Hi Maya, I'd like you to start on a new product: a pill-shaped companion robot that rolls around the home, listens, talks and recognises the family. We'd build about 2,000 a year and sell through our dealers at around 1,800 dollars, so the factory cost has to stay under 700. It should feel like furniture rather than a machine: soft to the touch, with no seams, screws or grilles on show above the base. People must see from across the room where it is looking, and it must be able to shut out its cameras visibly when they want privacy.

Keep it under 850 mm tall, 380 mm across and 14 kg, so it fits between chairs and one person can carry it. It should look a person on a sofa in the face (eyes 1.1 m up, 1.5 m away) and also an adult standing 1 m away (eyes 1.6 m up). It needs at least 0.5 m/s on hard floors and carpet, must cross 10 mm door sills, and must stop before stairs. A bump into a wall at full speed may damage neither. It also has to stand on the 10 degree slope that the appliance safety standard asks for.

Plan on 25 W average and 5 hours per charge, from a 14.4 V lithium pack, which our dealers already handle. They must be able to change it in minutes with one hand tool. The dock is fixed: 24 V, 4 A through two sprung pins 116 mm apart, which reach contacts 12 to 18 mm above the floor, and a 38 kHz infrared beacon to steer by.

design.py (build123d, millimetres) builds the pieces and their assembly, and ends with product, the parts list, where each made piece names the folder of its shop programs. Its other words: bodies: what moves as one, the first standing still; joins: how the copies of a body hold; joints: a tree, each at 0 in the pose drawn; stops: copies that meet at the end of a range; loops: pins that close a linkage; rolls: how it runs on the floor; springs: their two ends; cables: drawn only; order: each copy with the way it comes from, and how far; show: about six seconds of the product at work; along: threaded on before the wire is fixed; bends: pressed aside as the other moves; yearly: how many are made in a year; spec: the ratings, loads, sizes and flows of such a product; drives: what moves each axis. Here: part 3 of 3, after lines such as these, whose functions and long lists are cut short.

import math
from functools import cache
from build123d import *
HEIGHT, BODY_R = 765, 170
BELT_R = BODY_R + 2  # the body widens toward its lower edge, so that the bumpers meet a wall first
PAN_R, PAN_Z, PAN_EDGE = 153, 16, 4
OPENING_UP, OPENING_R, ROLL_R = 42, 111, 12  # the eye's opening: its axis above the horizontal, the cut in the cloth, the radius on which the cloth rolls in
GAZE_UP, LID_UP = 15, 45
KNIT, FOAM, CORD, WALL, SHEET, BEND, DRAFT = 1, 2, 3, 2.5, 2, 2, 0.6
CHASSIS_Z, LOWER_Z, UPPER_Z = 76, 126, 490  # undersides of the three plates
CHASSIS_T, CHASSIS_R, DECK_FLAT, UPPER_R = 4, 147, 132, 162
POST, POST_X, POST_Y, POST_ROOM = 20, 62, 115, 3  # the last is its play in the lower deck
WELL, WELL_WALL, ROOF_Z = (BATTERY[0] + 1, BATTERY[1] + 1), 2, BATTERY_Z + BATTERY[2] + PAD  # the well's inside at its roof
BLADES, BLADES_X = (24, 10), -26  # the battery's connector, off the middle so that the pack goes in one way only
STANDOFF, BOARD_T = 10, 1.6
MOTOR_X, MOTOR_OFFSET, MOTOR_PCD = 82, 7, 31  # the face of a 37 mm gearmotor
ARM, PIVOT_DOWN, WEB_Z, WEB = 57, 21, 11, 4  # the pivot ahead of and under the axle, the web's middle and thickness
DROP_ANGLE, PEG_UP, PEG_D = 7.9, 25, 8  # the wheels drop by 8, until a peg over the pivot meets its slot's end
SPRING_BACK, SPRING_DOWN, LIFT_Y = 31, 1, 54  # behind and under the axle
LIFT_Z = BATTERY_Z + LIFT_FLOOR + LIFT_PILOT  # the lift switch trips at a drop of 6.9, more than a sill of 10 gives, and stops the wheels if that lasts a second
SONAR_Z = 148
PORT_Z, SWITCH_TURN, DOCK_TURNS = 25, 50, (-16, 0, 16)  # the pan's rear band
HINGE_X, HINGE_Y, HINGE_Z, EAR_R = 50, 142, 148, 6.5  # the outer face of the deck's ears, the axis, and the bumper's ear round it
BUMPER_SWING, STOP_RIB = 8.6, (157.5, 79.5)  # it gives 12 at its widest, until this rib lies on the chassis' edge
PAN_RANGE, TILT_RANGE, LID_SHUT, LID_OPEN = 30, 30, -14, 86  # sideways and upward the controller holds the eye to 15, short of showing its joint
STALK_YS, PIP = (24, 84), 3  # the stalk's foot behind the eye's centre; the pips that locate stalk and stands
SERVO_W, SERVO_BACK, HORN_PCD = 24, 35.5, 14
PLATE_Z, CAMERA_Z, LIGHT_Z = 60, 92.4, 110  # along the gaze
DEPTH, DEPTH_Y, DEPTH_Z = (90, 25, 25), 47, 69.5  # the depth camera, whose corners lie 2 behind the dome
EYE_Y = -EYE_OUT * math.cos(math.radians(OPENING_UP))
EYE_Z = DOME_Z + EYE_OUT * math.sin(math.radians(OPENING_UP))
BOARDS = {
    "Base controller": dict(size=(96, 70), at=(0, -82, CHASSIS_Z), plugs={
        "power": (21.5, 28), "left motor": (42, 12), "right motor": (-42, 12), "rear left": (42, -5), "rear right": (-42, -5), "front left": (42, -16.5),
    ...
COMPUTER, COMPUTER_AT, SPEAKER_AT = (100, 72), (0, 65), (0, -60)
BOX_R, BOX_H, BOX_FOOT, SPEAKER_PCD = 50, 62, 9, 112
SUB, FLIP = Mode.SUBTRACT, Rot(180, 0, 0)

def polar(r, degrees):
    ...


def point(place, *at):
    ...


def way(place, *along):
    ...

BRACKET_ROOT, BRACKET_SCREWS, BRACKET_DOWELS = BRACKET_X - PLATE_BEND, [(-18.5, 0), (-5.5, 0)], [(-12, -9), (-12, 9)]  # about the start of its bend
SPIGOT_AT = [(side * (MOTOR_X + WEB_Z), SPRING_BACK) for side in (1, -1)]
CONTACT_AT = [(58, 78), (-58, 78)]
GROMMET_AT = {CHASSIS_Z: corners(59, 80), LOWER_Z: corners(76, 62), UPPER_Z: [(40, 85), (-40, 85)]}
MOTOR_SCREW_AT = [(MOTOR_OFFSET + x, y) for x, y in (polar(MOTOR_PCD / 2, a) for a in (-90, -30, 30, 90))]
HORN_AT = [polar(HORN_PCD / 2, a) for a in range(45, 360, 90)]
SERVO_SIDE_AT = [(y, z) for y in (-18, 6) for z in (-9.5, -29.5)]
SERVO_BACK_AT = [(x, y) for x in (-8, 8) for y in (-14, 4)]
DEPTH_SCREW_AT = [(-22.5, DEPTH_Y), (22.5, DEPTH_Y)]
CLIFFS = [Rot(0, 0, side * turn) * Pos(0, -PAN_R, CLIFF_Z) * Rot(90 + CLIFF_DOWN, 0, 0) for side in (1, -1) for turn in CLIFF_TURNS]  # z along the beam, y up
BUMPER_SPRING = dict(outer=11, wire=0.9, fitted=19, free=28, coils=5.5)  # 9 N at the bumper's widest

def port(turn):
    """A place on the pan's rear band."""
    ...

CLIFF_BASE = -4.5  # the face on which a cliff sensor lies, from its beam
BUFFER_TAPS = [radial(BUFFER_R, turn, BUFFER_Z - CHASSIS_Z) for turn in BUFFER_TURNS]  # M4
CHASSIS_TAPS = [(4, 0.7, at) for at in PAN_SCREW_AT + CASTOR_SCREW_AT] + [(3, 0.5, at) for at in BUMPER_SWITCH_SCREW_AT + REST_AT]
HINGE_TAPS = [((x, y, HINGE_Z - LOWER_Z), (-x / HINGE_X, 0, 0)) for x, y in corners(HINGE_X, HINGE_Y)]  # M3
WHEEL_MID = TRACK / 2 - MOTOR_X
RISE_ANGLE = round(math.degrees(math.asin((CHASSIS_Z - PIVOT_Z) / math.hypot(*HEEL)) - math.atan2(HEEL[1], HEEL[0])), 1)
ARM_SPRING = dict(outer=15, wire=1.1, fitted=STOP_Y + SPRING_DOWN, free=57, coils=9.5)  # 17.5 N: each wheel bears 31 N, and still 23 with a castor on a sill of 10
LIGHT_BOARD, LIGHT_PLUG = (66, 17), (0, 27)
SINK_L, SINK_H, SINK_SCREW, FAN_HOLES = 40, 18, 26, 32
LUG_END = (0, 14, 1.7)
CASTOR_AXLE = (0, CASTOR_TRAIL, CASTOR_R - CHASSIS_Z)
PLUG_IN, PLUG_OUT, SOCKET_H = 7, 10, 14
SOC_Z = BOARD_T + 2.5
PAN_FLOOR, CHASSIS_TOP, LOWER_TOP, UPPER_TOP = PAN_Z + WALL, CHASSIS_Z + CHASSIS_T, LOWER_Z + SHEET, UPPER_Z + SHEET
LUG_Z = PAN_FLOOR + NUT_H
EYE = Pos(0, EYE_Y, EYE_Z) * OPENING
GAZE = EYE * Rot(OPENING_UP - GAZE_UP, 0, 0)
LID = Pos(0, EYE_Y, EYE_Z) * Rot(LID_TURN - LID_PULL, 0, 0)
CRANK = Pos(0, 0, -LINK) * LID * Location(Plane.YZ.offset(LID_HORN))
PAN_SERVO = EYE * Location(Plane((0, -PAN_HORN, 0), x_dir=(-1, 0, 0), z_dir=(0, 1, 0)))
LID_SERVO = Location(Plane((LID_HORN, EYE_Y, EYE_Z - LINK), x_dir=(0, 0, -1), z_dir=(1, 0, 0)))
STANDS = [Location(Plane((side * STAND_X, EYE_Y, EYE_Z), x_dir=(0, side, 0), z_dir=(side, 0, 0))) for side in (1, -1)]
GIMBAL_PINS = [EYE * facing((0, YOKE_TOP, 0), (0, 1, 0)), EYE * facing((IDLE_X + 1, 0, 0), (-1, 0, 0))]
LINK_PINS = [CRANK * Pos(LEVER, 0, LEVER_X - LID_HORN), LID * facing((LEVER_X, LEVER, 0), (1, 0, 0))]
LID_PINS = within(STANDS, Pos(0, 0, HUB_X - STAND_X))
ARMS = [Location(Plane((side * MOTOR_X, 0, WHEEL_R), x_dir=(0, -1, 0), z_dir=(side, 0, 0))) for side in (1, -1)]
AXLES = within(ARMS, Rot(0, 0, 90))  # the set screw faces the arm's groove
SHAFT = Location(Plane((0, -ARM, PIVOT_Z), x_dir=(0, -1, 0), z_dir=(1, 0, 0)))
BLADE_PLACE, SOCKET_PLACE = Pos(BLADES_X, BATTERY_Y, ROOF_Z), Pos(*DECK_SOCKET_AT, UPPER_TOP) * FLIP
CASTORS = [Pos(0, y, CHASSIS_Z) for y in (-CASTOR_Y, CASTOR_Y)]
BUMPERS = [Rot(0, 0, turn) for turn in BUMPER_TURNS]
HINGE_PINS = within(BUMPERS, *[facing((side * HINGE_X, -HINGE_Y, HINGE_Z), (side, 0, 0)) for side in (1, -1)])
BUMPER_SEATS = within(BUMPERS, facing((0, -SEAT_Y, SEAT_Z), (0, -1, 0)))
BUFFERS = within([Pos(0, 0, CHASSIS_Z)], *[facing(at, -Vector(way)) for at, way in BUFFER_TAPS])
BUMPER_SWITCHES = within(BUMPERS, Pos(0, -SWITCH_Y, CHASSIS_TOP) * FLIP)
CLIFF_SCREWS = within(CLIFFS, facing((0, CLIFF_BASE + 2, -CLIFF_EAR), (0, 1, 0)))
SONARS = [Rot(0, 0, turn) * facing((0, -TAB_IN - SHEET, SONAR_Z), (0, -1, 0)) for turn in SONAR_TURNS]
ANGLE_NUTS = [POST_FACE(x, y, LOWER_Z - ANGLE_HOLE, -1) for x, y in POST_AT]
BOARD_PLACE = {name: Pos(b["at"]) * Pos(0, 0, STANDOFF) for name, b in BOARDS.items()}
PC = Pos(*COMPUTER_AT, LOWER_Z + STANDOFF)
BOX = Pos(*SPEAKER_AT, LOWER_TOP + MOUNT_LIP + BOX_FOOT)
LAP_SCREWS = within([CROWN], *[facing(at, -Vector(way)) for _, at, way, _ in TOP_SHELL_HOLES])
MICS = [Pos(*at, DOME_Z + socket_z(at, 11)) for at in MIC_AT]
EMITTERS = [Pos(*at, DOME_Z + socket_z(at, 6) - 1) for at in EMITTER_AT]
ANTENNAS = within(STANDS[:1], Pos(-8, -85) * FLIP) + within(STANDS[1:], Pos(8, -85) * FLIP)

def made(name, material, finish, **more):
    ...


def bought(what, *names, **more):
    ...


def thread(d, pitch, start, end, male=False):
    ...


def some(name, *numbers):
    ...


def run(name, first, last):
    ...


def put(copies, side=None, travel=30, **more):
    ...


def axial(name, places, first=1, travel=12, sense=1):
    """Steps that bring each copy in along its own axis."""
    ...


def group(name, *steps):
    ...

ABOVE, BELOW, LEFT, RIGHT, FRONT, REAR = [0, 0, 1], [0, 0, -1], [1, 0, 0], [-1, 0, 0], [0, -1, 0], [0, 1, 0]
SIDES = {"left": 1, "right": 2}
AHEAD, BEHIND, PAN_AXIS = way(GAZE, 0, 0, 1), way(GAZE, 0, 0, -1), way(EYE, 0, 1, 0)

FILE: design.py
CLOTH_GREY, BLACK = "#2d2f34 fabric", "black plastic"
SERVO_THREADS = [*(thread(2.5, 0.45, [s * 12, y, z], [s * 7, y, z]) for s in (1, -1) for y, z in SERVO_SIDE_AT),
                 *(thread(2.5, 0.45, [x, y, -SERVO_BACK], [x, y, 4 - SERVO_BACK]) for x, y in SERVO_BACK_AT)]
GEARMOTOR = "DC gear motor 37 mm, 12 V 18 W, 30:1, brushed and suppressed, with Hall encoder"
SERVO = "bus servo 7.4 V, metal gears 250:1, 0.5 N m rated, 1.5 N m peak, with 12-bit magnetic encoder"
TOP_CONNECTOR = "keyed and latching connector, 10 poles at 3 mm, 5 A: snap-in panel socket and plug"
CASTOR, EYE_BEARING = "swivel castor, wheel 50 x 20, height 76", "flanged ball bearing F684ZZ 4 x 9 x 4"

PIECES = {
    **made("Fabric cover", "fabric", CLOTH_GREY), **made("Eyelid cloth", "fabric", "#3a3c42 fabric"), **made("Shell padding", "foam", "dark grey foam"),
    **made("Eye skirt", "PC-ABS", "#060607 glossy plastic"), **made("Lens hood", "ABS", "#0d0d0f plastic"),
    **made("Eye bezel", "PC-ABS", "#0d0d0f plastic"), **made("Eye dome", "PC", "#060607 glossy plastic"), **made("Pupil window", "PC", "#15170f glossy plastic"),
    **made("Light ring", "acrylic", "white plastic"), **made("Eyelid", "ABS", "#2c2d31 plastic"), **made("Base pan", "ABS", "#0d0d0f plastic"),
    **made("Top shell", "ABS", BLACK), **made("Body shell", "ABS", BLACK), **made("Bumper arc", "ABS", BLACK), **made("Speaker box", "ABS", BLACK),
    **made("Chassis plate", "steel DC01", "zinc steel", threads=[*(thread(d, pitch, [x, y, 0], [x, y, CHASSIS_T]) for d, pitch, (x, y) in CHASSIS_TAPS),
                                                                 *(thread(4, 0.7, list(at), list(Vector(at) + Vector(way) * CHASSIS_T)) for at, way in BUFFER_TAPS)]),
    **made("Wheel bracket", "steel DC01", "zinc steel", threads=[thread(4, 0.7, [x, y, 0], [x, y, CHASSIS_T]) for x, y in BRACKET_SCREWS]),
    **made("Deck bracket", "steel DC01", "zinc steel"),
    **made("Lower deck", "steel DC01", "zinc steel", threads=[thread(3, 0.5, [x, y, z], [x + SHEET * way[0], y, z]) for (x, y, z), way in HINGE_TAPS]),
    **made("Upper deck", "aluminium 5052-H32", "aluminium"), **made("Battery door", "aluminium 5052-H32", "black anodised aluminium"),
    **made("Post", "aluminium 6063-T6", "aluminium"), **made("Heat sink", "aluminium 6063-T6", "aluminium"), **made("Battery pad", "foam", "dark grey foam"),
    **made("Left wheel arm", "PA6-GF30", "dark grey plastic"), **made("Right wheel arm", "PA6-GF30", "dark grey plastic"),
    **made("Wheel hub", "PA6-GF30", "dark grey plastic"), **made("Tread", "TPU", "black rubber"), **made("Camera baffle", "silicone", "black rubber"),
    **made("Axle", "stainless steel 303", "stainless steel"), **made("Cross shaft", "stainless steel 303", "stainless steel"), **made("Charging contact", "brass C360", "nickel"),
    **made("Arm spring", "spring steel", "steel"), **made("Bumper spring", "spring steel", "steel"),
    **made("Eye frame", "PA6-GF30", "dark grey plastic"), **made("Yoke", "PA6-GF30", "dark grey plastic"), **made("Cradle", "PA6-GF30", "dark grey plastic"),
    **made("Lid stand", "PA6-GF30", "dark grey plastic"), **made("Lid crank", "acetal (POM)", "white plastic"), **made("Lid link", "acetal (POM)", "white plastic"),
    **{k: v for name in (*BOARDS, "Light board") for k, v in made(name, "FR4", "green").items()},
    **bought(GEARMOTOR, "Gearmotor", finish="steel", grams=200, threads=[thread(3, 0.5, [x, y, 0], [x, y, -5]) for x, y in MOTOR_SCREW_AT]),
    **bought(GEARMOTOR, "Gearmotor shaft", finish="steel", grams=6),
    **bought(SERVO, "Servo", finish=BLACK, grams=50, threads=SERVO_THREADS),
    **bought(SERVO, "Servo horn", finish="aluminium", grams=3, threads=[thread(2.5, 0.45, [x, y, 0], [x, y, -3]) for x, y in HORN_AT]),
    **bought(CASTOR, "Castor plate", "Castor fork", finish="zinc steel", grams=65), **bought(CASTOR, "Castor wheel", finish="dark grey plastic", grams=35),
    **bought("BEARING 608", "Wheel bearing outer ring", "Wheel bearing inner ring"),
    **bought(EYE_BEARING, "Eye bearing outer ring", "Eye bearing inner ring", finish="steel", material="bearing steel 100Cr6"),
    **bought("flanged acetal plain bush 4 x 5.5 x 6", "Lid bush", finish="white plastic", material="acetal (POM)", grams=0.2),
    **bought("flanged acetal plain bush 6 x 8 x 5", "Pivot bush", finish="white plastic", material="acetal (POM)", grams=0.3),
    **bought("spring pin ISO 8752 4 x 18", "Arm pin", finish="blackened steel", material="spring steel", grams=1.1),
    **bought("cellular polyurethane buffer 20 x 20 with stud M4, 1.1 J at half its height", "Buffer", finish="#c9a45c foam", material="foam", grams=6,
             threads=[thread(4, 0.7, [0, 0, 0], [0, 0, -6], True)]),
    **bought("elastic cord 3 mm, closed to a ring", "Hem cord", finish="black rubber", material="rubber", grams=6),
    **bought("lithium-ion battery pack 14.4 V 10 Ah, 4S4P of 18650 cells, with protection board, thermistor and blade socket", "Battery", finish="#2456a8 plastic", grams=860),
    **bought("floating blade connector for battery packs, 3 poles, 15 A, snap-in, on leads", "Battery connector", finish=BLACK, grams=6),
    **bought(TOP_CONNECTOR, "Deck socket", "Top shell plug", finish=BLACK, grams=2),
    **bought("ARM single-board computer 5 V 10 W, with Wi-Fi, Bluetooth and USB 3", "Computer", finish="green", grams=90,
             threads=[thread(3, 0.5, [x, 0, SOC_Z], [x, 0, 0]) for x in (-SINK_SCREW, SINK_SCREW)]),
    **bought("fan 40 x 40 x 10, 5 V 0.6 W", "Fan", finish=BLACK, grams=15),
    **bought("full-range loudspeaker 4 inch, 4 ohm 10 W, with gasket", "Speaker", finish="blackened steel", grams=560),
    **bought("USB colour camera module 32 x 32, 5 V, M12 lens", "Colour camera", finish=BLACK, grams=14),
    **bought("USB stereo depth camera 90 x 25 x 25, 5 V", "Depth camera", finish="aluminium", grams=72, threads=[thread(3, 0.5, [x, 0, 0], [x, 0, 4]) for x, _ in DEPTH_SCREW_AT]),
    **bought("MEMS microphone capsule 10 x 5 in a rubber boot, PDM, 3.3 V", "Microphone", finish="black rubber", grams=1),
    **bought("infrared LED 5 mm, 940 nm, 1.3 V 0.07 W, on a lead", "Infrared emitter", finish="#39307a plastic", grams=0.4),
    **bought("adhesive flexible antenna 2.4 and 5 GHz", "Antenna", finish=BLACK, grams=1),
    **bought("ultrasonic range sensor 16 x 30, I2C, 3.3 V", "Range sensor", finish="aluminium", grams=9),
    **bought("flanged rubber sleeve 16 x 18", "Sensor sleeve", finish="black rubber", material="rubber", grams=1),
    **bought("infrared time-of-flight distance sensor 3.3 V, narrow beam, switching within 5 ms at 150 mm or as set over I2C", "Cliff sensor", finish=BLACK, grams=3),
    **bought("infrared receiver 38 kHz, 3.3 V, in a 6 mm panel holder", "Docking receiver", finish=BLACK, grams=1),
    **bought("slotted optical switch 3.3 V, 6 mm gap", "Lift switch", "Bumper switch", finish=BLACK, grams=2),
    **bought("latching push switch 10 mm, snap-in, 30 V 0.5 A", "Main switch", finish=BLACK, grams=4),
    **bought("DC barrel socket 5.5 x 2.5 with break contact, snap-in, 5 A", "Charging socket", finish=BLACK, grams=4),
    **bought("ring cable lug M4", "Cable lug", finish="tin", material="copper"),
    **bought("rubber cable grommet for a 19 mm hole in 4 mm sheet", "Chassis grommet", finish="black rubber", material="rubber", grams=1),
    **bought("rubber cable grommet for a 19 mm hole in 2 mm sheet", "Deck grommet", finish="black rubber", material="rubber", grams=1),
    **bought("rubber damping grommet for a 9 mm hole", "Speaker mount", finish="black rubber", material="rubber", grams=0.4),
    **bought("mudguard washer 3.2 x 12 x 1", "Speaker box washer", finish="zinc steel", material="steel DC01", grams=0.8),
    **bought("T-slot nut M4 with spring ball, slot 6", "Slot nut", finish="zinc steel", grams=3, threads=[thread(4, 0.7, [0, 0, -0.6], [0, 0, -5.3])]),
    **bought("shoulder screw 4 x 6, M3", "Gimbal pin", "Link pin", "Bumper pin", finish="stainless steel", grams=1.4, threads=[thread(3, 0.5, [0, 0, 0], [0, 0, -4], True)]),
    **bought("shoulder screw 4 x 10, M3", "Bumper stop screw", "Lid pin", finish="stainless steel", grams=1.8, threads=[thread(3, 0.5, [0, 0, 0], [0, 0, -4], True)]),
    **bought("INSERT M3x4", "Shell insert", "Foot insert", "Yoke insert", "Lid insert", "Door insert"),
    **bought("STANDOFF M3x10", "Standoff"), **bought("CLINCH M4", "Bracket nut"), **bought("CLINCH M6", "Spigot nut"),
    **bought("ISO4032 M4", "Contact nut"), **bought("ISO7089 M4", "Wheel washer", "Deck bracket washer"),
    **bought("DIN6799 6", "Axle clip"), **bought("ISO4026 M4x5", "Axle set screw"), **bought("ISO10642 M3x8", "Top shell screw"),
    **bought("ISO4762 M2.5x6", "Pan servo screw", "Tilt servo screw", "Lid servo screw", "Horn screw"), **bought("ISO4762 M3x16", "Motor screw", "Fan screw"),
    **bought("ISO4762 M6x10", "Spring spigot"), **bought("ISO4762 M5x12", "Post screw"),
    **bought("ISO7380 M3x6", "Bumper switch screw", "Board screw", "Heat sink screw", "Foot screw", "Depth camera screw", "Door screw"),
    **bought("ISO7380 M4x6", "Castor screw", "Deck screw"),
    **bought("ISO7380 M4x8", "Shell screw", "Pan screw", "Wheel screw", "Wheel bracket screw", "Deck bracket screw"),
    **bought("TAPPING 2.2x6.5", "Cliff sensor screw", "Camera screw", "Light board screw"), **bought("TAPPING 2.9x9.5", "Speaker screw", "Dome screw", "Lift switch screw", "Speaker box screw"),
    **bought("ISO2338 6x10", "Post dowel"), **bought("ISO2338 4x8", "Wheel bracket dowel"),
}

BODIES = {"body": ["Chassis plate-1"]}
JOINTS, JOINS, STOPS, SPRINGS, DRIVES = [], [], [], [], []


def join(kind, copies, *hosts):
    """Shares the copies out evenly among the hosts."""
    JOINS.extend([copy, hosts[k * len(hosts) // len(copies)], kind] for k, copy in enumerate(copies))


def hinge(name, on, moves, at, axis, **more):
    JOINTS.append({"name": name, "type": "hinge", "on": on, "moves": moves, "at": at, "axis": axis, **more})


ARM_OF = {"left": "Left wheel arm-1", "right": "Right wheel arm-1"}
BODIES["wheel arms"] = ["Cross shaft-1", *ARM_OF.values(), *run("Arm pin", 1, 2), *run("Gearmotor", 1, 2), *run("Wheel bearing outer ring", 1, 4), *run("Motor screw", 1, 8)]
hinge("suspension", "body", "wheel arms", point(SHAFT), RIGHT, range=[-RISE_ANGLE, DROP_ANGLE], lifted=True)
for (side, k), place, (x, y) in zip(SIDES.items(), ARMS, SPIGOT_AT):
    wheel = f"{side} wheel"
    BODIES[wheel] = [*(f"{name}-{k}" for name in ("Axle", "Gearmotor shaft", "Axle set screw", "Axle clip", "Wheel hub", "Tread", "Wheel washer", "Wheel screw")),
                     *run("Wheel bearing inner ring", 2 * k - 1, 2 * k)]
    hinge(wheel, "wheel arms", wheel, point(place, 0, 0, WHEEL_MID), LEFT)
    STOPS += [{"joint": "suspension", "at": -RISE_ANGLE, "between": [ARM_OF[side], "Chassis plate-1"]},
              {"joint": "suspension", "at": DROP_ANGLE, "between": [ARM_OF[side], f"Wheel bracket-{k}"]}]
    SPRINGS.append({"copy": f"Arm spring-{k}", "from": ["body", [x, y, CHASSIS_Z]], "to": ["wheel arms", [x, y, CHASSIS_Z - ARM_SPRING["fitted"]]]})
    DRIVES.append({"joint": wheel, "by": [f"Gearmotor-{k}", f"Gearmotor shaft-{k}"], "rated": 0.5, "peak": 1.5, "speed": 690})

for k, (end, place) in enumerate(zip(("front", "rear"), CASTORS), 1):
    BODIES[f"{end} castor fork"], BODIES[f"{end} castor wheel"] = [f"Castor fork-{k}"], [f"Castor wheel-{k}"]
    hinge(f"{end} castor swivel", "body", f"{end} castor fork", point(place, 0, 0, -10), ABOVE)
    hinge(f"{end} castor wheel", f"{end} castor fork", f"{end} castor wheel", point(place, *CASTOR_AXLE), LEFT)

for k, (end, place, seat) in enumerate(zip(("front", "rear"), BUMPERS, BUMPER_SEATS), 1):
    name = f"{end} bumper"
    BODIES[name] = [f"Bumper arc-{k}"]
    hinge(name, "body", name, point(place, 0, -HINGE_Y, HINGE_Z), way(place, 1, 0, 0), range=[0, BUMPER_SWING])
    STOPS += [{"joint": name, "at": 0, "between": [f"Bumper arc-{k}", f"Bumper stop screw-{k}"]}, {"joint": name, "at": BUMPER_SWING, "between": [f"Bumper arc-{k}", "Chassis plate-1"]}]
    SPRINGS.append({"copy": f"Bumper spring-{k}", "from": ["body", point(seat)], "to": [name, point(seat, 0, 0, BUMPER_SPRING["fitted"])]})

BODIES["yoke"] = ["Yoke-1", "Servo horn-1", "Servo-2", *run("Horn screw", 1, 4), *run("Tilt servo screw", 1, 4), *run("Yoke insert", 1, 2), *run("Gimbal pin", 1, 2),
                  *run("Eye bearing inner ring", 1, 2)]
BODIES["eyeball"] = ["Cradle-1", "Servo horn-2", *run("Horn screw", 5, 8), "Eye bearing outer ring-2", "Colour camera-1", *run("Camera screw", 1, 4), "Depth camera-1",
                     *run("Depth camera screw", 1, 2), "Camera baffle-1", "Eye dome-1", "Eye skirt-1", *run("Dome screw", 1, 4), "Light ring-1", "Lens hood-1", "Pupil window-1", "Light board-1",
                     *run("Light board screw", 1, 3)]
BODIES["eyelid"] = ["Eyelid-1", "Eyelid cloth-1", *some("Lid insert", 1, 2, 4), *run("Lid pin", 1, 2), "Link pin-2"]
BODIES["lid crank"] = ["Lid crank-1", "Servo horn-3", *run("Horn screw", 9, 12), "Lid insert-3", "Link pin-1"]
BODIES["lid link"] = ["Lid link-1"]
LOOK_UP, LID_RANGE = OPENING_UP - GAZE_UP, [LID_SHUT - LID_UP, LID_OPEN - LID_UP]
hinge("eye pan", "body", "yoke", point(EYE), PAN_AXIS, range=[-PAN_RANGE, PAN_RANGE])
hinge("eye tilt", "yoke", "eyeball", point(EYE), RIGHT, range=[LOOK_UP - TILT_RANGE, LOOK_UP + TILT_RANGE])
hinge("eyelid drive", "body", "lid crank", point(CRANK), RIGHT, range=LID_RANGE)
# Link and lid have no range of their own: they follow the crank through its 100 degrees
hinge("lid link", "lid crank", "lid link", point(LINK_PINS[0], 0, 0, 3), RIGHT)
hinge("eyelid", "body", "eyelid", point(EYE), RIGHT)
DRIVES += [{"joint": joint, "by": [f"Servo-{k}", f"Servo horn-{k}"], "rated": 0.5, "peak": 1.5, "speed": speed}
           for k, (joint, speed) in enumerate((("eye pan", 180), ("eye tilt", 180), ("eyelid drive", 300)), 1)]

# Screws in metal threads have a nylon locking patch, and the heat sink lies on thermal paste
join("snap", ["Eye bezel-1"], "Top shell-1")
join("glue", ["Eyelid cloth-1"], "Eyelid-1")
join("glue", ["Fabric cover-1"], "Top shell-1")
join("sew", ["Hem cord-1"], "Fabric cover-1")
join("glue", run("Shell padding", 1, 2), *run("Body shell", 1, 2))
join("glue", ["Eye skirt-1"], "Eye dome-1")
join("glue", ["Pupil window-1"], "Lens hood-1")
join("glue", ["Camera baffle-1"], "Depth camera-1")
join("glue", ["Battery pad-1"], "Base pan-1")
join("glue", run("Antenna", 1, 2), *run("Lid stand", 1, 2))
join("overmould", run("Tread", 1, 2), *run("Wheel hub", 1, 2))
join("press", run("Shell insert", 1, 6), "Body shell-2", "Body shell-1")
join("glue", run("Infrared emitter", 1, 4), "Top shell-1")
join("press", run("Microphone", 1, 4), "Top shell-1")
join("glue", run("Docking receiver", 1, 3), "Base pan-1")
join("snap", ["Main switch-1", "Charging socket-1", "Battery connector-1"], "Base pan-1")
join("snap", ["Deck socket-1"], "Upper deck-1")
join("press", run("Door insert", 1, 2), "Base pan-1")
join("press", run("Wheel bearing outer ring", 1, 4), *ARM_OF.values())
join("press", run("Arm pin", 1, 2), *ARM_OF.values())
join("press", run("Arm pin", 1, 2), "Cross shaft-1")
join("snap", run("Axle clip", 1, 2), *run("Axle", 1, 2))
join("press", run("Standoff", 1, 8) + run("Spigot nut", 1, 2) + run("Post dowel", 1, 8) + run("Wheel bracket dowel", 1, 4), "Chassis plate-1")
join("press", run("Standoff", 9, 16) + run("Sensor sleeve", 1, 6), "Lower deck-1")
join("press", run("Standoff", 17, 20), "Upper deck-1")
join("press", run("Pivot bush", 1, 2), *run("Wheel bracket", 1, 2))
join("press", run("Bracket nut", 1, 4), *run("Deck bracket", 1, 4))
join("press", run("Range sensor", 1, 6), *run("Sensor sleeve", 1, 6))
join("press", run("Foot insert", 1, 4) + ["Eye bearing outer ring-1"], "Eye frame-1")
join("press", run("Foot insert", 5, 8), *run("Lid stand", 1, 2))
join("press", run("Lid bush", 1, 2), *run("Lid stand", 1, 2))
join("press", run("Yoke insert", 1, 2), "Yoke-1")
join("press", ["Eye bearing outer ring-2"], "Cradle-1")
join("press", some("Lid insert", 1, 2, 4), "Eyelid-1")
join("press", ["Lid insert-3"], "Lid crank-1")


def wheel_unit(side, k):
    """What is built aside for one wheel, and the steps that bring it on to the cross shaft."""
    out, back = way(ARMS[k - 1], 0, 0, 1), way(ARMS[k - 1], 0, 0, -1)
    bearing = lambda n: [f"Wheel bearing outer ring-{n}", f"Wheel bearing inner ring-{n}"]
    groups = [
        group(f"{side} wheel", put(f"Wheel hub-{k}"), put(f"Tread-{k}", out, 30)),
        group(f"{side} bracket", put(f"Wheel bracket-{k}"), put(f"Pivot bush-{k}", back, 8)),
        group(f"{side} arm", put(ARM_OF[side]), put(bearing(2 * k - 1), back, 30), put(bearing(2 * k), out, 12), put(f"Axle-{k}", back, 60),
              put(f"Axle clip-{k}", REAR, 25), put([f"Gearmotor-{k}", f"Gearmotor shaft-{k}"], back, 20), put(run("Motor screw", 4 * k - 3, 4 * k), out, 30),
              put(f"Axle set screw-{k}", way(AXLES[k - 1], 1, 0, 0), 22))]
    return groups, [put(f"@{side} arm", out, 35), put(f"Arm pin-{k}", FRONT, 22), put(f"@{side} bracket", out, 40), put(f"@{side} wheel", out, 25), put(f"Wheel washer-{k}", out, 8),
                    put(f"Wheel screw-{k}", out, 12)]


def bumper(k):
    out = way(BUMPERS[k - 1], 0, -1, 0)
    return [*axial("Buffer", BUFFERS[2 * k - 2:2 * k], 2 * k - 1), put(f"Bumper spring-{k}", out, 12), put(f"Bumper arc-{k}", out, 170),
            *axial("Bumper pin", HINGE_PINS[2 * k - 2:2 * k], 2 * k - 1), put(f"Bumper stop screw-{k}", BELOW, 55)]


UNIT_GROUPS, UNIT_STEPS = zip(*(wheel_unit(side, k) for side, k in SIDES.items()))

# Every lead is plugged into the two boards on the chassis before the lower deck covers them, and those that go on upward are fed through its grommets.
# The depth camera is calibrated behind the closed dome. The top shell is plugged in at the upper deck while it hangs over the eye, and the battery goes in last.
# Service: the battery comes out below, behind a door on two screws, before any other work. With bezel and cloth off, the top shell (six screws and a plug) uncovers the eye,
#   and after it the half shells uncover computer, speaker and the bumpers' pins; the pan drops on its leads' spare length.
ORDER = [
    put("Chassis plate-1"), put(run("Standoff", 1, 8), BELOW, 14), put(run("Spigot nut", 1, 2), ABOVE, 6), put(run("Post dowel", 1, 8), ABOVE, 8),
    put(run("Wheel bracket dowel", 1, 4), BELOW, 8), put(run("Chassis grommet", 1, 4), ABOVE, 8), put(run("Bumper switch", 1, 2), ABOVE, 8), put(run("Bumper switch screw", 1, 4), ABOVE, 12),
    *sum(UNIT_GROUPS, []), group("running gear", put("Cross shaft-1"), *sum(UNIT_STEPS, [])),
    put(run("Spring spigot", 1, 2), BELOW, 14), put(run("Arm spring", 1, 2), BELOW, 12), put("@running gear", BELOW, 60), put(run("Wheel bracket screw", 1, 4), ABOVE, 12),
    put(["Base controller-1", "Power board-1"], ABOVE, 40), put(run("Board screw", 1, 8), ABOVE, 12),
    *[step for k in range(1, 5) for step in (
        group(f"bracket {k}", put(f"Deck bracket-{k}"), put(f"Bracket nut-{k}", BELOW, 8)),
        group(f"post {k}", put(f"Post-{k}"), put(f"Slot nut-{8 + k}", BELOW, 45), put(f"Slot nut-{2 * k - 1}", BELOW, 130), put(f"Slot nut-{2 * k}", ABOVE, 60),
              *[put(copy, way(ANGLE_NUTS[k - 1], 0, 0, 1), 12) for copy in (f"@bracket {k}", f"Deck bracket washer-{k}", f"Deck bracket screw-{k}")]),
        put(f"@post {k}", ABOVE, 50))],
    put(run("Post screw", 1, 4), BELOW, 16),
    group("pan", put("Base pan-1"), *axial("Cliff sensor", CLIFFS, sense=-1), *axial("Cliff sensor screw", CLIFF_SCREWS), put(run("Charging contact", 1, 2), BELOW, 12),
          put(run("Contact nut", 1, 2), ABOVE, 10), put(run("Cable lug", 1, 2), ABOVE, 10), put(run("Contact nut", 3, 4), ABOVE, 10),
          put(run("Door insert", 1, 2), BELOW, 10), put("Battery connector-1", BELOW, 100), put("Battery pad-1", BELOW, 85),
          put("Lift switch-1", ABOVE, 12), put(run("Lift switch screw", 1, 2), ABOVE, 12), *axial("Docking receiver", [port(turn) for turn in DOCK_TURNS], sense=-1),
          *axial("Main switch", [port(-SWITCH_TURN)], travel=22), *axial("Charging socket", [port(SWITCH_TURN)], travel=22)),
    put("@pan", BELOW, 115), put(run("Pan screw", 1, 6), BELOW, 70),
    group("speaker", put("Speaker box-1"), put("Speaker-1", ABOVE, 55), put(run("Speaker screw", 1, 4), ABOVE, 14)),
    group("computer", put("Computer-1"), put("Heat sink-1", ABOVE, 20), put(run("Heat sink screw", 1, 2), ABOVE, 20), put("Fan-1", ABOVE, 10), put(run("Fan screw", 1, 4), ABOVE, 20)),
    group("lower deck", put("Lower deck-1"), put(run("Standoff", 9, 16), BELOW, 14), put(run("Deck grommet", 1, 4), ABOVE, 8),
          put(run("Speaker mount", 1, 3), ABOVE, 8), *axial("Sensor sleeve", SONARS), *axial("Range sensor", SONARS),
          put("@speaker", ABOVE), put(run("Speaker box washer", 1, 3), BELOW, 8), put(run("Speaker box screw", 1, 3), BELOW, 16), put("Audio board-1", ABOVE),
          put("@computer", ABOVE), put(run("Board screw", 9, 16), ABOVE, 12)),
    put("@lower deck", ABOVE, 470), put(run("Deck screw", 1, 4), ABOVE, 12), *bumper(1), *bumper(2),
    *[put([f"Castor plate-{k}", f"Castor fork-{k}", f"Castor wheel-{k}"], BELOW, 70) for k in (1, 2)], put(run("Castor screw", 1, 8), BELOW, 8),
    group("pupil", put("Lens hood-1"), put("Pupil window-1", AHEAD, 8)),
    group("dome", put("Eye dome-1"), put("Light ring-1", BEHIND, 20), put("@pupil", BEHIND, 20), put("Light board-1", BEHIND, 20), put(run("Light board screw", 1, 3), BEHIND, 10),
          put("Eye skirt-1", BEHIND, 10)),
    group("cradle", put("Cradle-1"), put("Colour camera-1", AHEAD, 10), put(run("Camera screw", 1, 4), AHEAD, 10), put("Depth camera-1", AHEAD, 10),
          put(run("Depth camera screw", 1, 2), BEHIND, 16), put("Camera baffle-1", AHEAD, 10), put(["Eye bearing outer ring-2", "Eye bearing inner ring-2"], RIGHT, 8)),
    group("gimbal", put("Yoke-1"), *axial("Yoke insert", GIMBAL_PINS), put(["Servo-1", "Servo horn-1"], way(EYE, 0, -1, 0), 10), put(run("Horn screw", 1, 4), PAN_AXIS, 55),
          put(["Servo-2", "Servo horn-2"], LEFT, 35), put(run("Tilt servo screw", 1, 4), RIGHT, 10)),
    group("eyeball", put("Eye frame-1"), put(run("Foot insert", 1, 4), BELOW, 8), put(["Eye bearing outer ring-1", "Eye bearing inner ring-1"], PAN_AXIS, 8),
          put("@gimbal", way(EYE, 0, 0, 1), 50), put(run("Pan servo screw", 1, 4), RIGHT, 10), put("Gimbal pin-1", PAN_AXIS, 14), put("@cradle", AHEAD, 50),
          put(run("Horn screw", 5, 8), LEFT, 10), put("Gimbal pin-2", RIGHT, 14), put("@dome", AHEAD, 125), put(run("Dome screw", 1, 4), BEHIND, 12)),
    group("eyelid", put("Eyelid-1"), put("Eyelid cloth-1", way(LID, 0, 0, 1), 60), put(some("Lid insert", 1, 4), LEFT, 8), put("Lid insert-2", RIGHT, 8)),
    *[group(f"stand {k}", put(f"Lid stand-{k}"), put(run("Foot insert", 2 * k + 3, 2 * k + 4), BELOW, 8), put([f"Lid bush-{k}", f"Antenna-{k}"], way(STANDS[k - 1], 0, 0, -1), 10))
      for k in (1, 2)],
    group("lid servo", put("Lid crank-1"), put("Lid insert-3", LEFT, 8), put(["Servo-3", "Servo horn-3"], RIGHT, 10), put(run("Horn screw", 9, 12), LEFT, 10),
          put("Lid link-1", LEFT, 10), put("Link pin-1", LEFT, 14)),
    group("eye module", put("Upper deck-1"), put(run("Standoff", 17, 20), BELOW, 14), put(run("Deck grommet", 5, 6), ABOVE, 8), put("Deck socket-1", ABOVE, 18), put("Eye controller-1", ABOVE),
          put(run("Board screw", 17, 20), ABOVE, 12), put("@lid servo", ABOVE), put(run("Lid servo screw", 1, 4), BELOW, 10)),
    put("@eye module", ABOVE), put(run("Post screw", 5, 8), ABOVE, 16),
    put("@eyeball", ABOVE, 150), put(run("Foot screw", 1, 4), BELOW, 10), put("@eyelid", way(LID, 0, 0, 1), 130), put("Link pin-2", LEFT, 14),
    put("@stand 1", path=[[0, 0, SHEET], [20, 0, 0]]), put("@stand 2", path=[[0, 0, SHEET], [-20, 0, 0]]), put(run("Foot screw", 5, 8), BELOW, 10), *axial("Lid pin", LID_PINS, travel=18),
    *[step for k, side, first in ((1, FRONT, 4), (2, REAR, 1)) for step in (
        group(f"shell {k}", put(f"Body shell-{k}"), *axial("Shell insert", LAP_SCREWS[first - 1:first + 2], first, 8), put(f"Shell padding-{k}", side, 170)),
        put(f"@shell {k}", side, 170), put(run("Shell screw", 4 * k - 3, 4 * k), side, 45))],
    group("top shell", put("Top shell-1"), put(run("Microphone", 1, 4) + run("Infrared emitter", 1, 4), BELOW, 12)),
    put("Top shell plug-1", ABOVE, 90), put("@top shell", ABOVE, 220), *axial("Top shell screw", LAP_SCREWS),
    put("Fabric cover-1", along="Top shell-1"),  # it is drawn down over all shells and bumpers
    put("Hem cord-1", in_place="threaded"), put("Eye bezel-1", way(EYE, 0, 0, 1), 60),
    put("Battery-1", BELOW, 85), put("Battery door-1", BELOW, 8), put(run("Door screw", 1, 2), BELOW, 10),
]


# ---------------------------------------------------------------- cables
def laid(d, *points, on="body"):
    """The stations of a cable that is tied along a line of points, and bends round each at a little over three diameters."""
    points = [Vector(p) for p in points]
    ways = [(b - a).normalized() for a, b in zip(points, points[1:])]
    stations = [(points[0], ways[0])]
    for corner, before, after in zip(points[1:], ways, ways[1:]):
        reach = 3.3 * d * math.tan(math.radians(before.get_angle(after)) / 2)
        stations += [(corner - before * reach, before), (corner + after * reach, after)]
    return [[on, [round(v, 2) for v in at], [round(v, 4) for v in along]] for at, along in (*stations, (points[-1], ways[-1]))]


def cable(d, *points, moving=(), finish="black rubber"):
    """moving: a body and the points on it, from which the cable hangs free to the first of the fixed points."""
    return {"d": d, "finish": finish, "through": (laid(d, *moving[1:], on=moving[0]) if moving else []) + laid(d, *points)}


def into(board, plug, z, x=0, y=0):
    """Down from the height z into a plug."""
    at = point(BOARD_PLACE[board] * Pos(x, y), *BOARDS[board]["plugs"][plug], BOARD_T)
    return (*at[:2], z), at


def out_of(*plug, **shift):
    return into(*plug, **shift)[::-1]


def past(sheet, k, turn, z0, z1):
    """Through one of a sheet's grommets, on the side given by turn."""
    return upright(point(Pos(GROMMET_AT[sheet][k]), *polar(4.6, turn), 0), z0, z1)


def upright(at, z0, z1):
    return (*at[:2], z0), (*at[:2], z1)


def alongside(side, lane, z):
    """Forward beside the battery's well and the power board."""
    return (side * (84 + 4 * lane), 68, z), (side * (84 + 4 * lane), -58, z)


def along_post(side, lane):
    return upright((side * (POST_X + 6 - 4 * (lane % 4)), POST_Y - POST / 2 - 2 - 4 * (lane // 4)), UPPER_Z - 60, 235)


def down_post(side, lane, turn, z):
    """From the height z down through the upper deck, and on along a rear post."""
    return *past(UPPER_Z, side < 0, turn, z, UPPER_Z - 20), *along_post(side, lane)


def to_deck_plug(side):
    """From under the top shell into its plug, in a loose fold behind the lid that lets the shell rise by 220."""
    top = point(SOCKET_PLACE, side * 4, 0, -1.2 - PLUG_OUT)
    return *upright((side * 90, 104), 655, 505), *upright((side * 55, 132), 505, 625), *upright(top, 625, top[2])


def chain(d, ends, depth):
    """Short leads that loop from each end to the next; an end is a place whose z points into its part."""
    sag = lambda a, b: Vector(point(a, 0, 0, -depth)) + Vector(*tuple(b.position - a.position)[:2]).normalized() * depth
    return [cable(d, point(a), sag(a, b), sag(b, a), point(b)) for a, b in zip(ends, ends[1:])]


BASE, POWER, AUDIO, EYES = BOARDS
FRONT_LEFT, FRONT_RIGHT, REAR_LEFT, REAR_RIGHT = range(4)
RED = "red rubber"
header = lambda y, z: upright(point(PC, -44.5, y, 0), z, point(PC, 0, 0, 10)[2])
on_eyeball = lambda *points: ("eyeball", *(point(GAZE, *p) for p in points))
slack_loop = lambda y: (point(EYE, 64, y, -14), point(EYE, 64, y, -50))  # untied: it gives the eyeball 40 of slack
down_stalk = lambda x, y, z: ((x, EYE_Y + STALK_YS[0] + y, EYE_Z - 62), (x, EYE_Y + STALK_YS[0] + y, z), (x, EYE_Y + STALK_YS[1] + 14, z))
off_cliff = lambda place, z: (point(place, 0, -CLIFF_BASE, -16), point(place, 0, 2 - CLIFF_BASE, -16), (*point(place, 0, 6 - CLIFF_BASE, -16)[:2], z))
SONAR_ENDS = [SONARS[k] * Pos(0, 0, -8) for k in (5, 0, 1, 2, 3, 4)]
DOCK_ENDS = [Pos(*polar(PAN_R - 5.2, 90 + turn), PORT_Z + 3.7) * FLIP for turn in DOCK_TURNS[::-1]]
MIC_ENDS, EMITTER_ENDS = [MICS[k] for k in (0, 1, 3, 2)], [EMITTERS[k] for k in (1, 3, 2, 0)]

# Rails: the pack gives 14.4 V through a 10 A fuse and the main switch's MOSFET, both on the power board. Dock or socket bring 24 V, 4 A to that board. While they do,
#   a second MOSFET parts the pack from the load, and the 14.4 V rail runs on the inlet, at 23 V. The charger thus feeds the pack alone: 16.6 V, 2 A through a 4 A fuse, ended by a
#   timer of 6.6 hours. It works with the main switch off, and stops when the pack's thermistor reads under 0 or over 40 degrees.
#   14.4 V, 6 A to the base controller, which makes 3.3 V, 0.5 A for itself and its sensors. 5 V, 3 A to the computer, which feeds the fan and both cameras.
#   5 V, 3 A to the audio board, which makes 3.3 V for the microphones.
#   14.4 V through a 5 A fuse to the eye controller, which makes 7.4 V, 3 A for each servo (1.8 A at stall), and 5 V, 2 A for itself, light ring and emitters.
# Each gearmotor: a DRV8871 on the base controller, limited to 2.7 A and by its duty to 12 V, on a six-core lead that also serves its encoder. The shorted bridge is the brake.
# Servos: their own drivers and encoders, on three-core leads from the eye controller's bus. Speaker: the audio board's amplifier.
# Lift and bumper switches: three-core leads to the base controller, whose gates short the bridges. Cliff sensors: the same, with two more cores for I2C.
# Status, on a five-core lead from the power board to the base controller: cord in the socket (it shorts the bridges too), docked, charging, and charger's fault.
# Range sensors (I2C), docking receivers, microphones and emitters: a chain each; the last two pass the top shell's plug.
# Leads that share a plug share a grommet, which the plug passes. Cables are tied to the posts and stalk; those of the pan have a hand's length to spare
CABLES = [
    cable(4, point(BLADE_PLACE, -5, -BLADES[1] / 2, 10), *into(POWER, "battery", ROOF_Z + 10), finish=RED),
    cable(1.5, point(BLADE_PLACE, 3, -BLADES[1] / 2, 6), *into(POWER, "thermistor", ROOF_Z + 6)),
    cable(2, point(port(-SWITCH_TURN), 0, 0, -17.9), point(port(-SWITCH_TURN), 0, 0, -38), *past(CHASSIS_Z, REAR_LEFT, -70, 54, 105), (46, 10, 105), *into(POWER, "switch", 105)),
    cable(3, point(port(SWITCH_TURN), 0, 0, -15.9), point(port(SWITCH_TURN), 0, 0, -38), *past(CHASSIS_Z, REAR_RIGHT, -110, 54, 108), *into(POWER, "socket", 108), finish=RED),
    *[cable(2, point(Pos(x, y, LUG_Z), *LUG_END), (x, y + 22, LUG_Z + LUG_END[2]), *on_way, *past(CHASSIS_Z, REAR_RIGHT, turn, z0, z), *into(POWER, "contacts", z, x=-side * 2), finish=finish)
      for (x, y), side, on_way, turn, z0, z, finish in zip(CONTACT_AT, (1, -1), (((58, 100, 58), (40, 72, 58), (-35, 72, 58)), ((-58, 100, 44),)), (-30, 30), (66, 58), (103, 105.5),
                                                           (RED, "black rubber"))],
    cable(4, *out_of(POWER, "base", 112), *into(BASE, "power", 112), finish=RED),
    cable(2.5, *out_of(POWER, "status", 104), *into(BASE, "status", 104)),
    cable(3.5, *out_of(POWER, "computer", 110), *past(LOWER_Z, REAR_LEFT, 0, 110, 176), *upright(point(PC, 28, 28, 0), 176, LOWER_Z + STANDOFF + BOARD_T), finish=RED),
    cable(2.5, *out_of(POWER, "audio", 117), *past(LOWER_Z, REAR_RIGHT, -45, 117, 156), *into(AUDIO, "power", 156), finish=RED),
    cable(4, *out_of(EYES, "power", 524), *down_post(-1, 0, 0, 524), *past(LOWER_Z, REAR_RIGHT, 135, 184, 112), (10, 60, 112), *into(POWER, "eye", 114), finish=RED),
    cable(2.5, *header(-20, 166)[::-1], *past(LOWER_Z, FRONT_RIGHT, 45, 166, 115), *into(BASE, "computer", 115)),
    cable(3, *header(-7, 171)[::-1], *into(AUDIO, "computer", 171)),
    cable(2.5, *out_of(EYES, "computer", 517), (-62, 58, 517), *down_post(1, 4, 180, 517), *header(7, 199)),
    cable(1.5, point(PC, -20, 8, SOC_Z + SINK_H + 5), point(PC, -30, 8, SOC_Z + SINK_H + 5), *header(19, point(PC, 0, 0, SOC_Z + SINK_H + 5)[2])),
    cable(3, point(BOX, -38, 0, BOX_H - 8.5), (-38, SPEAKER_AT[1], LOWER_TOP + 1.6), (-62, -46, LOWER_TOP + 1.6), *upright((-94, -46), LOWER_TOP + 1.6, 156), *into(AUDIO, "speaker", 156)),
    *[cable(1.5, point(a), point(a, 0, 0, -6), (*point(a, 0, 0, -6)[:2], 162), (*point(b, 0, 0, -6)[:2], 162), point(b, 0, 0, -6), point(b)) for a, b in zip(SONAR_ENDS, SONAR_ENDS[1:])],
    cable(1.5, point(SONAR_ENDS[0]), point(SONAR_ENDS[0], 0, 0, -20), *past(LOWER_Z, FRONT_RIGHT, 225, SONAR_Z, 110), (-20, -92, 110), *into(BASE, "sonars", 110)),
    *chain(3, DOCK_ENDS, 7),
    cable(3, point(DOCK_ENDS[-1]), point(DOCK_ENDS[-1], 0, 0, -8), (47, 120, 44), *past(CHASSIS_Z, REAR_LEFT, 130, 62, 92), *alongside(1, 0, 92), (40, -88, 110), *into(BASE, "dock", 110)),

    *[cable(1.5, point(switch, -4.75, 0, -11), point(switch, -4.75, 0, -24), *on_way, *into(BASE, "bumpers", 104, x=x))
      for switch, on_way, x in zip(BUMPER_SWITCHES, ((), ((-44, 122, 104), (-50, 97, 104), (-96, 90, 104), *alongside(-1, 3, 104)[1:], (-50, -96, 104))), (2, -2))],
    *chain(3, MIC_ENDS, 10),
    cable(3, point(MIC_ENDS[2]), point(MIC_ENDS[2], 0, 0, -15), *to_deck_plug(1)),
    cable(3, point(SOCKET_PLACE, 4, 0, SOCKET_H), point(SOCKET_PLACE, 4, 0, SOCKET_H + 20), (40, 100, 450), *along_post(1, 5), *into(AUDIO, "microphones", 209)),
    *chain(3, EMITTER_ENDS, 9),
    cable(3, point(EMITTER_ENDS[2]), point(EMITTER_ENDS[2], 0, 0, -12), *to_deck_plug(-1)),
    cable(3, point(SOCKET_PLACE, -4, 0, SOCKET_H), point(SOCKET_PLACE, -4, 0, SOCKET_H + 14), *past(UPPER_Z, 1, 180, UPPER_TOP - SOCKET_H - 14, 538), *into(EYES, "emitters", 538)),
    cable(2.2, point(LID_SERVO, 0, 10, -20), point(LID_SERVO, 0, 40, -20), (56, 20, 500), (20, 56, 500), (-12, 54, 500), (-34, 46, 528), *into(EYES, "lid", 528)),
    cable(2.2, point(PAN_SERVO, -6, -22, -20), point(PAN_SERVO, -6, -66, -20), *down_stalk(6, 18, 510)[1:], (-30, 64, 520), *into(EYES, "pan", 520)),
    cable(2.2, *down_stalk(9, 30, 521), (-50, 71, 524), *into(EYES, "tilt", 524), moving=("yoke", point(EYE, 11, 6, -12), point(EYE, 16, 6, -18))),
    cable(3, *slack_loop(8), *down_stalk(4, 44, 526), (-40, 46, 533), *into(EYES, "light", 524), moving=on_eyeball((*LIGHT_PLUG, LIGHT_Z - BOARD_T), (0, 30, 44), (29, 30, 44), (32, 12, 24))),
    cable(3, *slack_loop(-8), *down_stalk(10, 24, 514), *down_post(1, 1, -120, 514), *upright(point(PC, 64, 17, 0), 204, 145), point(PC, 51, 17, 9),
          moving=on_eyeball((0, 0, CAMERA_Z), (0, 0, 44), (0, -30, 44), (29, -30, 44), (32, -12, 24))),
    cable(3.5, *slack_loop(0), *down_stalk(14, 36, 522), *down_post(1, 0, -50, 522), *upright(point(PC, 66, -17, 0), 199, 145), point(PC, 51, -17, 9),
          moving=on_eyeball((DEPTH[0] / 2, DEPTH_Y, DEPTH_Z + 10), (60, DEPTH_Y, DEPTH_Z + 10), (52, 4, DEPTH_Z + 10), (32, 0, 40), (33, 0, 24))),
    cable(1.5, (MOTOR_X + WEB_Z - 6.5, LIFT_Y, LIFT_Z + 8), (80, LIFT_Y, LIFT_Z + 8), (80, 68, 42), *past(CHASSIS_Z, REAR_LEFT, -10, 52, 96), *alongside(1, 1, 96), (68, -88, 99),
          *into(BASE, "rear left", 99, y=2)),
]
for side, arm, antenna_at, front, rear in zip((1, -1), ARMS, ANTENNAS, (FRONT_LEFT, FRONT_RIGHT), (REAR_LEFT, REAR_RIGHT)):
    name, (ahead, beside, behind) = ("left", CLIFFS[:3]) if side > 0 else ("right", CLIFFS[3:])
    mirrored = lambda turn: 90 - side * (90 - turn)
    CABLES += [
        cable(3, *past(CHASSIS_Z, front, mirrored(60), CHASSIS_Z - 5, 107), *into(BASE, f"{name} motor", 107),
              moving=("wheel arms", point(arm, MOTOR_OFFSET + 21, 0, -61.5), point(arm, MOTOR_OFFSET + 24, 0, -61.5))),
        cable(1.8, *off_cliff(behind, 46), *past(CHASSIS_Z, rear, mirrored(45), 56, 98), *alongside(side, 2, 98), (side * 70, -91, 101), *into(BASE, f"rear {name}", 101, y=-2)),
        cable(1.8, *off_cliff(ahead, 46), *past(CHASSIS_Z, front, mirrored(-120), 59, 95), *into(BASE, f"front {name}", 95, y=2)),
        cable(1.8, *off_cliff(beside, 46), (side * 70, -87, 48), *past(CHASSIS_Z, front, mirrored(-60), 59, 97), *into(BASE, f"front {name}", 97, y=-2)),
        cable(1.1, point(antenna_at, 0, 19, 0.8), point(antenna_at, 0, 19, 35), (side * 24, 62, 532), *down_post(1, 2 + (side > 0), 45 - 35 * side, 508), *upright(point(PC, side * 8, 29, 0), 189, point(PC, 0, 0, 4)[2])),
    ]

product = {
    "name": "BIG-i home companion robot",
    "yearly": 2000,
    "pieces": PIECES,
    "bodies": BODIES,
    "joins": JOINS,
    "joints": JOINTS,
    "stops": STOPS,
    "springs": SPRINGS,
    "bends": [[f"Buffer-{k}", f"Bumper arc-{(k + 1) // 2}"] for k in range(1, 5)],
    "loops": [{"between": ["lid link", "eyelid"], "at": point(LINK_PINS[1], 0, 0, 3), "axis": RIGHT}],
    "drives": DRIVES,
    "rolls": {"along": FRONT, "wheels": [["left wheel", "Tread-1"], ["right wheel", "Tread-2"], ["front castor wheel", "Castor wheel-1"], ["rear castor wheel", "Castor wheel-2"]]},
    "cables": CABLES,
    "order": ORDER,
    "show": [
        {"light": True, "move": {"eyelid drive": 35, "eye tilt": 25}, "seconds": 0.8},
        {"move": {"roll": 350, "eye pan": 15}, "seconds": 1.5},
        {"move": {"eye pan": -7, "eye tilt": 40}, "seconds": 1},
        {"move": {"eye pan": 0, "eye tilt": 15}, "seconds": 0.6},
        {"move": {"eyelid drive": LID_RANGE[0]}, "seconds": 0.4},
        {"move": {"eyelid drive": 20}, "seconds": 0.4},
        {"move": {"roll": 0, "eye tilt": 0, "eyelid drive": 0}, "seconds": 1.5},
    ],
    "spec": {"size": [2 * BELT_R, 2 * BELT_R, HEIGHT], "grams": 12000, "volts": 14.4, "watts": 25, "run_hours": 5},
}
